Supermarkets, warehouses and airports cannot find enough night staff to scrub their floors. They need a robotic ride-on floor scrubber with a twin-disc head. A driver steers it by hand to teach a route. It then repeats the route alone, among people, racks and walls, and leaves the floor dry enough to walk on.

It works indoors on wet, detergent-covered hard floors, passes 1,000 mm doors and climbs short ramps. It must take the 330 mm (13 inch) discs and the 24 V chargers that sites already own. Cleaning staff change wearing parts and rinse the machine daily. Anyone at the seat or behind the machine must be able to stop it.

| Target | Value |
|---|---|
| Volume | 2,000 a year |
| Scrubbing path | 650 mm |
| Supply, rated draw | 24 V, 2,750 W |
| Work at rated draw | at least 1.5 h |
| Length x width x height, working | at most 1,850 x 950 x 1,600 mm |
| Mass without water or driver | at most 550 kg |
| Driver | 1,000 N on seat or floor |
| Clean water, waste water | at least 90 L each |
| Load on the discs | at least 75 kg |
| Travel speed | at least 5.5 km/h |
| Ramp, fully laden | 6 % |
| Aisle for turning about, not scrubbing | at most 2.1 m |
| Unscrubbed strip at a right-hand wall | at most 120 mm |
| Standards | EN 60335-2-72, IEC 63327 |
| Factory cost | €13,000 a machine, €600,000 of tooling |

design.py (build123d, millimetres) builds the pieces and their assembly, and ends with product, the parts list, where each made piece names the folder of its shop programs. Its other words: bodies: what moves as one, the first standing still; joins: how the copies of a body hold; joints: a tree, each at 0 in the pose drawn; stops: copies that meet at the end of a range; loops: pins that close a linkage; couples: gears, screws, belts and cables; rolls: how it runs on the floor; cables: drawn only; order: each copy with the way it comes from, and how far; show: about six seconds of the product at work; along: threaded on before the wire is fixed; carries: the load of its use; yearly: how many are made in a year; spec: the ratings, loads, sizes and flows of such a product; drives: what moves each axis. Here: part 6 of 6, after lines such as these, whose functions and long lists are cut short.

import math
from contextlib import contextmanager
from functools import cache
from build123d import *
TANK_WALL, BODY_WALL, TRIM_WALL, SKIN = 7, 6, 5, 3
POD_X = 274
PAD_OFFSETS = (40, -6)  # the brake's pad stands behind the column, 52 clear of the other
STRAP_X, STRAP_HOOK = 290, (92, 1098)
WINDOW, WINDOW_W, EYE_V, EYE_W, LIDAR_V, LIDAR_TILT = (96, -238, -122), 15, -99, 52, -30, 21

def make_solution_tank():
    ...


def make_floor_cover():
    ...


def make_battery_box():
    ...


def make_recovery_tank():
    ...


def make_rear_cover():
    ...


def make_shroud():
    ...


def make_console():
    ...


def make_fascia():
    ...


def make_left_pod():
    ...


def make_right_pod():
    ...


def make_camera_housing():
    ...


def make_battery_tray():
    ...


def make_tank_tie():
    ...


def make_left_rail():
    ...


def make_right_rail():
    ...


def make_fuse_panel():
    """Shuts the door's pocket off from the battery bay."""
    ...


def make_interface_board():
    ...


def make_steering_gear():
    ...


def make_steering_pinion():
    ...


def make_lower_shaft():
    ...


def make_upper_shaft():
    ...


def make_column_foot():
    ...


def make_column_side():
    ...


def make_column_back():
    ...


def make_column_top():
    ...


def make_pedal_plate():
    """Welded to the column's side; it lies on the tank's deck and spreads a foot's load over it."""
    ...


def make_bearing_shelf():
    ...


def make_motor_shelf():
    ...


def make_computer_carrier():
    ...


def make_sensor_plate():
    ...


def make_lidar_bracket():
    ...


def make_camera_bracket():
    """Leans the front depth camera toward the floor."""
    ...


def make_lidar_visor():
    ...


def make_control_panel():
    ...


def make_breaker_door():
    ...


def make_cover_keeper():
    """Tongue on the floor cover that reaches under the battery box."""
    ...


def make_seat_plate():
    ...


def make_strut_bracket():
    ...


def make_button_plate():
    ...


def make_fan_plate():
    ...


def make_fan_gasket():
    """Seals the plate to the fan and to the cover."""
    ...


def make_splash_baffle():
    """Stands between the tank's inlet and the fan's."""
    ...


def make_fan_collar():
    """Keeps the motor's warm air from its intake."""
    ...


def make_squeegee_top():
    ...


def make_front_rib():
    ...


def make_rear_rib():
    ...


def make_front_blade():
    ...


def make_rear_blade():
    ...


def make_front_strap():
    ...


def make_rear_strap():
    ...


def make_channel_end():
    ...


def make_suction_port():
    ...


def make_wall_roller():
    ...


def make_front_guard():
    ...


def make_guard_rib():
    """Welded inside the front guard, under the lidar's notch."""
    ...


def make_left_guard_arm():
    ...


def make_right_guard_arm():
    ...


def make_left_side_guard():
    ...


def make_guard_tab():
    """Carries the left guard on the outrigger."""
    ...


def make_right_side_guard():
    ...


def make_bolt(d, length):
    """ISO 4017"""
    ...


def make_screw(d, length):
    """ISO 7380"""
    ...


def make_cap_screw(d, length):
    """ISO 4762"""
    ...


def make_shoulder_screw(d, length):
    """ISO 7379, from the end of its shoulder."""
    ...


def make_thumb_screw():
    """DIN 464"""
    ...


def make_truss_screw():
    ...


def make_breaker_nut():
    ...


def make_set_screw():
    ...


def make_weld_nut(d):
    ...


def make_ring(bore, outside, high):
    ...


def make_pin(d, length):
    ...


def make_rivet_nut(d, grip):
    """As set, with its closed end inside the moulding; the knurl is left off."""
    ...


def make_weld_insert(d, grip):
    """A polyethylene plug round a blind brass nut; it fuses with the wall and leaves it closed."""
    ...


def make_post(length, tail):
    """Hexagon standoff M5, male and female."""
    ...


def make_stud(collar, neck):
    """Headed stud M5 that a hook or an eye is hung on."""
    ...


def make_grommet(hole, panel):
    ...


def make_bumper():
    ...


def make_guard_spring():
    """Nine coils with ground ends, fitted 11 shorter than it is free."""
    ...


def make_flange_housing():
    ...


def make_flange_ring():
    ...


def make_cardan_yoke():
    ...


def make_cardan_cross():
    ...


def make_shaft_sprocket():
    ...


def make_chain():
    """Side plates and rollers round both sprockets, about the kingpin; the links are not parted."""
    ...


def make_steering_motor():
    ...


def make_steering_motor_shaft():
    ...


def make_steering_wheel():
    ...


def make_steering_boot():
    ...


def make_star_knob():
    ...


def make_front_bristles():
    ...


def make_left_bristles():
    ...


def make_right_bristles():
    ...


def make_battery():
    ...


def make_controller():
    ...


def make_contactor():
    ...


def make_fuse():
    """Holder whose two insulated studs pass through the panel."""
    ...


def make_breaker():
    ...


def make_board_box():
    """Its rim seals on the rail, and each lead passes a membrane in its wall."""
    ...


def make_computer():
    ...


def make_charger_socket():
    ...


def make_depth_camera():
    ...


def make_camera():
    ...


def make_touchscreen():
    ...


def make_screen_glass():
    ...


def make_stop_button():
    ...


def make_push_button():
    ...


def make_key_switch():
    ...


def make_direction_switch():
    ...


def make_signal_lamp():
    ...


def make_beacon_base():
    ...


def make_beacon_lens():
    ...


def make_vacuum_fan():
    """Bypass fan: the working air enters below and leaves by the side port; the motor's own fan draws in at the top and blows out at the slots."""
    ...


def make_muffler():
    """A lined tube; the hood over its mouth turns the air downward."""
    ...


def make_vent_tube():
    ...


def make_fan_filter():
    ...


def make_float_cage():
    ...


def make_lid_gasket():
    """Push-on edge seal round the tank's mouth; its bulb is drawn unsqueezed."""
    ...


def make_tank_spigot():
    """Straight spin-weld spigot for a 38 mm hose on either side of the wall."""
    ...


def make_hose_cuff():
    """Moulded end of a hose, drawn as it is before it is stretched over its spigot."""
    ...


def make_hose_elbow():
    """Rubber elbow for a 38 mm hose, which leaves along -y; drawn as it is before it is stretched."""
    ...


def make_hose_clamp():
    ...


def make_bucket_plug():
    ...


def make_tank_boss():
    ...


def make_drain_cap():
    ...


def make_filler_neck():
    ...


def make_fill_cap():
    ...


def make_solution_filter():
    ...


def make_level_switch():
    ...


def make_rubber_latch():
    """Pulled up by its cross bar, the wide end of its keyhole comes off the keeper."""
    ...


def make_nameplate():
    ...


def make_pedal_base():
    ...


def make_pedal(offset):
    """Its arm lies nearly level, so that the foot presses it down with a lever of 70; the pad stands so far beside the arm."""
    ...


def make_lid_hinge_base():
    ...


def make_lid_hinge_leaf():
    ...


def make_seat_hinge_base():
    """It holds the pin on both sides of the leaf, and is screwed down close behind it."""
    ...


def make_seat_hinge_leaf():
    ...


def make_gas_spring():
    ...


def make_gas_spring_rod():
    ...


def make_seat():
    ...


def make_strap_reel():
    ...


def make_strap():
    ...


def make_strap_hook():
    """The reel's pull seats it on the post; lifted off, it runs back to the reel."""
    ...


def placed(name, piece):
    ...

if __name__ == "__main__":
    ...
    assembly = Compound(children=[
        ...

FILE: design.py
        *placed("Shoulder screw 12x50", make_shoulder_screw(12, 50)),  # Shoulder screw 12x50
        *placed("Shoulder screw 12x10", make_shoulder_screw(12, 10)),  # Shoulder screw 12x10
        *placed("Squeegee top", make_squeegee_top()),  # Squeegee top
        *placed("Stainless weld nut M8", make_weld_nut(8)),  # Stainless weld nut M8
        *placed("Front rib", make_front_rib()),  # Front rib
        *placed("Rear rib", make_rear_rib()),  # Rear rib
        *placed("Channel end", make_channel_end()),  # Channel end
        *placed("Suction port", make_suction_port()),  # Suction port
        *placed("Front blade", make_front_blade()),  # Front blade
        *placed("Front strap", make_front_strap()),  # Front strap
        *placed("Thumb screw M5x16", make_thumb_screw()),  # Thumb screw M5x16
        *placed("Rear blade", make_rear_blade()),  # Rear blade
        *placed("Rear strap", make_rear_strap()),  # Rear strap
        *placed("Wall roller", make_wall_roller()),  # Wall roller
        *placed("Shoulder screw 10x25", make_shoulder_screw(10, 25)),  # Shoulder screw 10x25
        *placed("Star knob", make_star_knob()),  # Star knob
        *placed("Hose cuff", make_hose_cuff()),  # Hose cuff
        *placed("Solution tank", make_solution_tank()),  # Solution tank
        *placed("Weld insert M8 grip 7", make_weld_insert(8, 7)),  # Weld insert M8 grip 7
        *placed("Weld insert M5 grip 7", make_weld_insert(5, 7)),  # Weld insert M5 grip 7
        *placed("Filler neck", make_filler_neck()),  # Filler neck
        *placed("Fill cap", make_fill_cap()),  # Fill cap
        *placed("Bucket plug", make_bucket_plug()),  # Bucket plug
        *placed("Tank spigot", make_tank_spigot()),  # Tank spigot
        *placed("Hose clamp", make_hose_clamp()),  # Hose clamp
        *placed("Tank boss", make_tank_boss()),  # Tank boss
        *placed("Solution filter", make_solution_filter()),  # Solution filter
        *placed("Level switch", make_level_switch()),  # Level switch
        *placed("Bolt M8x25", make_bolt(8, 25)),  # Bolt M8x25
        *placed("Floor cover", make_floor_cover()),  # Floor cover
        *placed("Rivet nut M5 grip 5", make_rivet_nut(5, 5)),  # Rivet nut M5 grip 5
        *placed("Cover keeper", make_cover_keeper()),  # Cover keeper
        *placed("Rubber latch", make_rubber_latch()),  # Rubber latch
        *placed("Screw M5x20", make_screw(5, 20)),  # Screw M5x20
        *placed("Latch keeper", make_stud(0, 14.2)),  # Latch keeper
        *placed("Column foot", make_column_foot()),  # Column foot
        *placed("Column side", make_column_side()),  # Column side
        *placed("Column back", make_column_back()),  # Column back
        *placed("Pedal plate", make_pedal_plate()),  # Pedal plate
        *placed("Bearing shelf", make_bearing_shelf()),  # Bearing shelf
        *placed("Flange bearing housing", make_flange_housing()),  # Flange bearing housing
        *placed("Flange bearing ring", make_flange_ring()),  # Flange bearing ring
        *placed("Bolt M10x30", make_bolt(10, 30)),  # Bolt M10x30
        *placed("Column top", make_column_top()),  # Column top
        *placed("Bolt M10x20", make_bolt(10, 20)),  # Bolt M10x20
        *placed("Grommet 24x12", make_grommet(24, 12)),  # Grommet 24x12
        *placed("Bolt M10x35", make_bolt(10, 35)),  # Bolt M10x35
        *placed("Motor shelf", make_motor_shelf()),  # Motor shelf
        *placed("Steering motor", make_steering_motor()),  # Steering motor
        *placed("Steering motor shaft", make_steering_motor_shaft()),  # Steering motor shaft
        *placed("Steering pinion", make_steering_pinion()),  # Steering pinion
        *placed("Pin 4x26", make_pin(4, 26)),  # Pin 4x26
        *placed("Lower shaft", make_lower_shaft()),  # Lower shaft
        *placed("Steering gear", make_steering_gear()),  # Steering gear
        *placed("Pin 6x36", make_pin(6, 36)),  # Pin 6x36
        *placed("Set screw M6x6", make_set_screw()),  # Set screw M6x6
        *placed("Screw M6x12", make_screw(6, 12)),  # Screw M6x12
        *placed("Shaft sprocket", make_shaft_sprocket()),  # Shaft sprocket
        *placed("Pin 6x32", make_pin(6, 32)),  # Pin 6x32
        *placed("Chain", make_chain()),  # Chain
        *placed("Cardan yoke", make_cardan_yoke()),  # Cardan yoke
        *placed("Cardan cross", make_cardan_cross()),  # Cardan cross
        *placed("Upper shaft", make_upper_shaft()),  # Upper shaft
        *placed("Front guard", make_front_guard()),  # Front guard
        *placed("Guard rib", make_guard_rib()),  # Guard rib
        *placed("Left guard arm", make_left_guard_arm()),  # Left guard arm
        *placed("Right guard arm", make_right_guard_arm()),  # Right guard arm
        *placed("Front bristles", make_front_bristles()),  # Front bristles
        *placed("Truss screw M6x16", make_truss_screw()),  # Truss screw M6x16
        *placed("Shoulder screw 10x60", make_shoulder_screw(10, 60)),  # Shoulder screw 10x60
        *placed("Guard spring", make_guard_spring()),  # Guard spring
        *placed("Left side guard", make_left_side_guard()),  # Left side guard
        *placed("Guard tab", make_guard_tab()),  # Guard tab
        *placed("Left bristles", make_left_bristles()),  # Left bristles
        *placed("Right side guard", make_right_side_guard()),  # Right side guard
        *placed("Right bristles", make_right_bristles()),  # Right bristles
        *placed("Battery tray", make_battery_tray()),  # Battery tray
        *placed("Screw M8x16", make_screw(8, 16)),  # Screw M8x16
        *placed("Battery box", make_battery_box()),  # Battery box
        *placed("Rivet nut M8 grip 5", make_rivet_nut(8, 5)),  # Rivet nut M8 grip 5
        *placed("Rivet nut M6 grip 5", make_rivet_nut(6, 5)),  # Rivet nut M6 grip 5
        *placed("Fuse panel", make_fuse_panel()),  # Fuse panel
        *placed("Main fuse", make_fuse()),  # Main fuse
        *placed("Control breaker", make_breaker()),  # Control breaker
        *placed("Charge breaker", make_breaker()),  # Charge breaker
        *placed("Breaker nut", make_breaker_nut()),  # Breaker nut
        *placed("Breaker door", make_breaker_door()),  # Breaker door
        *placed("Charger socket", make_charger_socket()),  # Charger socket
        *placed("Left rail", make_left_rail()),  # Left rail
        *placed("Standoff", make_ring(3, 4.2, 12)),  # Standoff
        *placed("Interface board", make_interface_board()),  # Interface board
        *placed("Screw M3x6", make_screw(3, 6)),  # Screw M3x6
        *placed("Board box", make_board_box()),  # Board box
        *placed("Contactor", make_contactor()),  # Contactor
        *placed("Right rail", make_right_rail()),  # Right rail
        *placed("Screw M8x20", make_screw(8, 20)),  # Screw M8x20
        *placed("Traction controller", make_controller()),  # Traction controller
        *placed("Scrub controller", make_controller()),  # Scrub controller
        *placed("Recovery tank", make_recovery_tank()),  # Recovery tank
        *placed("Weld insert M8 grip 6", make_weld_insert(8, 6)),  # Weld insert M8 grip 6
        *placed("Weld insert M6 grip 6", make_weld_insert(6, 6)),  # Weld insert M6 grip 6
        *placed("Weld insert M5 grip 6", make_weld_insert(5, 6)),  # Weld insert M5 grip 6
        *placed("Hose elbow", make_hose_elbow()),  # Hose elbow
        *placed("Drain cap", make_drain_cap()),  # Drain cap
        *placed("Lid gasket", make_lid_gasket()),  # Lid gasket
        *placed("Tank tie", make_tank_tie()),  # Tank tie
        *placed("Rear cover", make_rear_cover()),  # Rear cover
        *placed("Fan plate", make_fan_plate()),  # Fan plate
        *placed("Splash baffle", make_splash_baffle()),  # Splash baffle
        *placed("Fan gasket", make_fan_gasket()),  # Fan gasket
        *placed("Washer M6", make_ring(6.4, 12, 1.6)),  # Washer M6
        *placed("Vacuum fan", make_vacuum_fan()),  # Vacuum fan
        *placed("Fan collar", make_fan_collar()),  # Fan collar
        *placed("Float cage", make_float_cage()),  # Float cage
        *placed("Fan filter", make_fan_filter()),  # Fan filter
        *placed("Screw M6x20", make_screw(6, 20)),  # Screw M6x20
        *placed("Exhaust muffler", make_muffler()),  # Exhaust muffler
        *placed("Vent tube", make_vent_tube()),  # Vent tube
        *placed("Beacon base", make_beacon_base()),  # Beacon base
        *placed("Beacon lens", make_beacon_lens()),  # Beacon lens
        *placed("Button plate", make_button_plate()),  # Button plate
        *placed("Stop button", make_stop_button()),  # Stop button
        *placed("Switch nut", make_ring(22, 30, 6)),  # Switch nut
        *placed("Start button", make_push_button()),  # Start button
        *placed("Grommet 19x5", make_grommet(19, 5)),  # Grommet 19x5
        *placed("Signal lamp", make_signal_lamp()),  # Signal lamp
        *placed("Lid hinge base", make_lid_hinge_base()),  # Lid hinge base
        *placed("Lid hinge leaf", make_lid_hinge_leaf()),  # Lid hinge leaf
        *placed("Gas spring", make_gas_spring()),  # Gas spring
        *placed("Gas spring rod", make_gas_spring_rod()),  # Gas spring rod
        *placed("Strut bracket", make_strut_bracket()),  # Strut bracket
        *placed("Shoulder screw 10x16", make_shoulder_screw(10, 16)),  # Shoulder screw 10x16
        *placed("Battery", make_battery()),  # Battery
        *placed("Seat hinge base", make_seat_hinge_base()),  # Seat hinge base
        *placed("Seat hinge leaf", make_seat_hinge_leaf()),  # Seat hinge leaf
        *placed("Seat plate", make_seat_plate()),  # Seat plate
        *placed("Grommet 14x3", make_grommet(14, 3)),  # Grommet 14x3
        *placed("Seat", make_seat()),  # Seat
        *placed("Seat bumper", make_bumper()),  # Seat bumper
        *placed("Console", make_console()),  # Console
        *placed("Touchscreen", make_touchscreen()),  # Touchscreen
        *placed("Screen glass", make_screen_glass()),  # Screen glass
        *placed("Control panel", make_control_panel()),  # Control panel
        *placed("Key switch", make_key_switch()),  # Key switch
        *placed("Direction switch", make_direction_switch()),  # Direction switch
        *placed("Push button", make_push_button()),  # Push button
        *placed("Depth camera", make_depth_camera()),  # Depth camera
        *placed("Cap screw M5x40", make_cap_screw(5, 40)),  # Cap screw M5x40
        *placed("Camera", make_camera()),  # Camera
        *placed("Strap post", make_stud(STRAP_X - POD_X - SKIN - 0.5, SKIN + 1)),  # Strap post
        *placed("Steering boot", make_steering_boot()),  # Steering boot
        *placed("Steering wheel", make_steering_wheel()),  # Steering wheel
        *placed("Pin 6x50", make_pin(6, 50)),  # Pin 6x50
        *placed("Strap", make_strap()),  # Strap
        *placed("Strap hook", make_strap_hook()),  # Strap hook
        *placed("Strap reel", make_strap_reel()),  # Strap reel
        *placed("Left pod", make_left_pod()),  # Left pod
        *placed("Right pod", make_right_pod()),  # Right pod
        *placed("Computer carrier", make_computer_carrier()),  # Computer carrier
        *placed("Computer", make_computer()),  # Computer
        *placed("Sensor plate", make_sensor_plate()),  # Sensor plate
        *placed("Lidar bracket", make_lidar_bracket()),  # Lidar bracket
        *placed("Screw M5x10", make_screw(5, 10)),  # Screw M5x10
        *placed("Sensor post", make_post(EYE_W, 8)),  # Sensor post
        *placed("Fascia post", make_post(WINDOW_W, 8)),  # Fascia post
        *placed("Shroud", make_shroud()),  # Shroud
        *placed("Grommet 10x5", make_grommet(10, 5)),  # Grommet 10x5
        *placed("Nameplate", make_nameplate()),  # Nameplate
        *placed("Nose sleeve", make_ring(6.6, 12, 23)),  # Nose sleeve
        *placed("Screw M6x40", make_screw(6, 40)),  # Screw M6x40
        *placed("Fascia", make_fascia()),  # Fascia
        *placed("Camera bracket", make_camera_bracket()),  # Camera bracket
        *placed("Camera housing", make_camera_housing()),  # Camera housing
        *placed("Lidar visor", make_lidar_visor()),  # Lidar visor
        *placed("Pedal base", make_pedal_base()),  # Pedal base
        *placed("Brake pedal", make_pedal(PAD_OFFSETS[0])),  # Brake pedal
        *placed("Pedal", make_pedal(PAD_OFFSETS[1])),  # Pedal
    ])
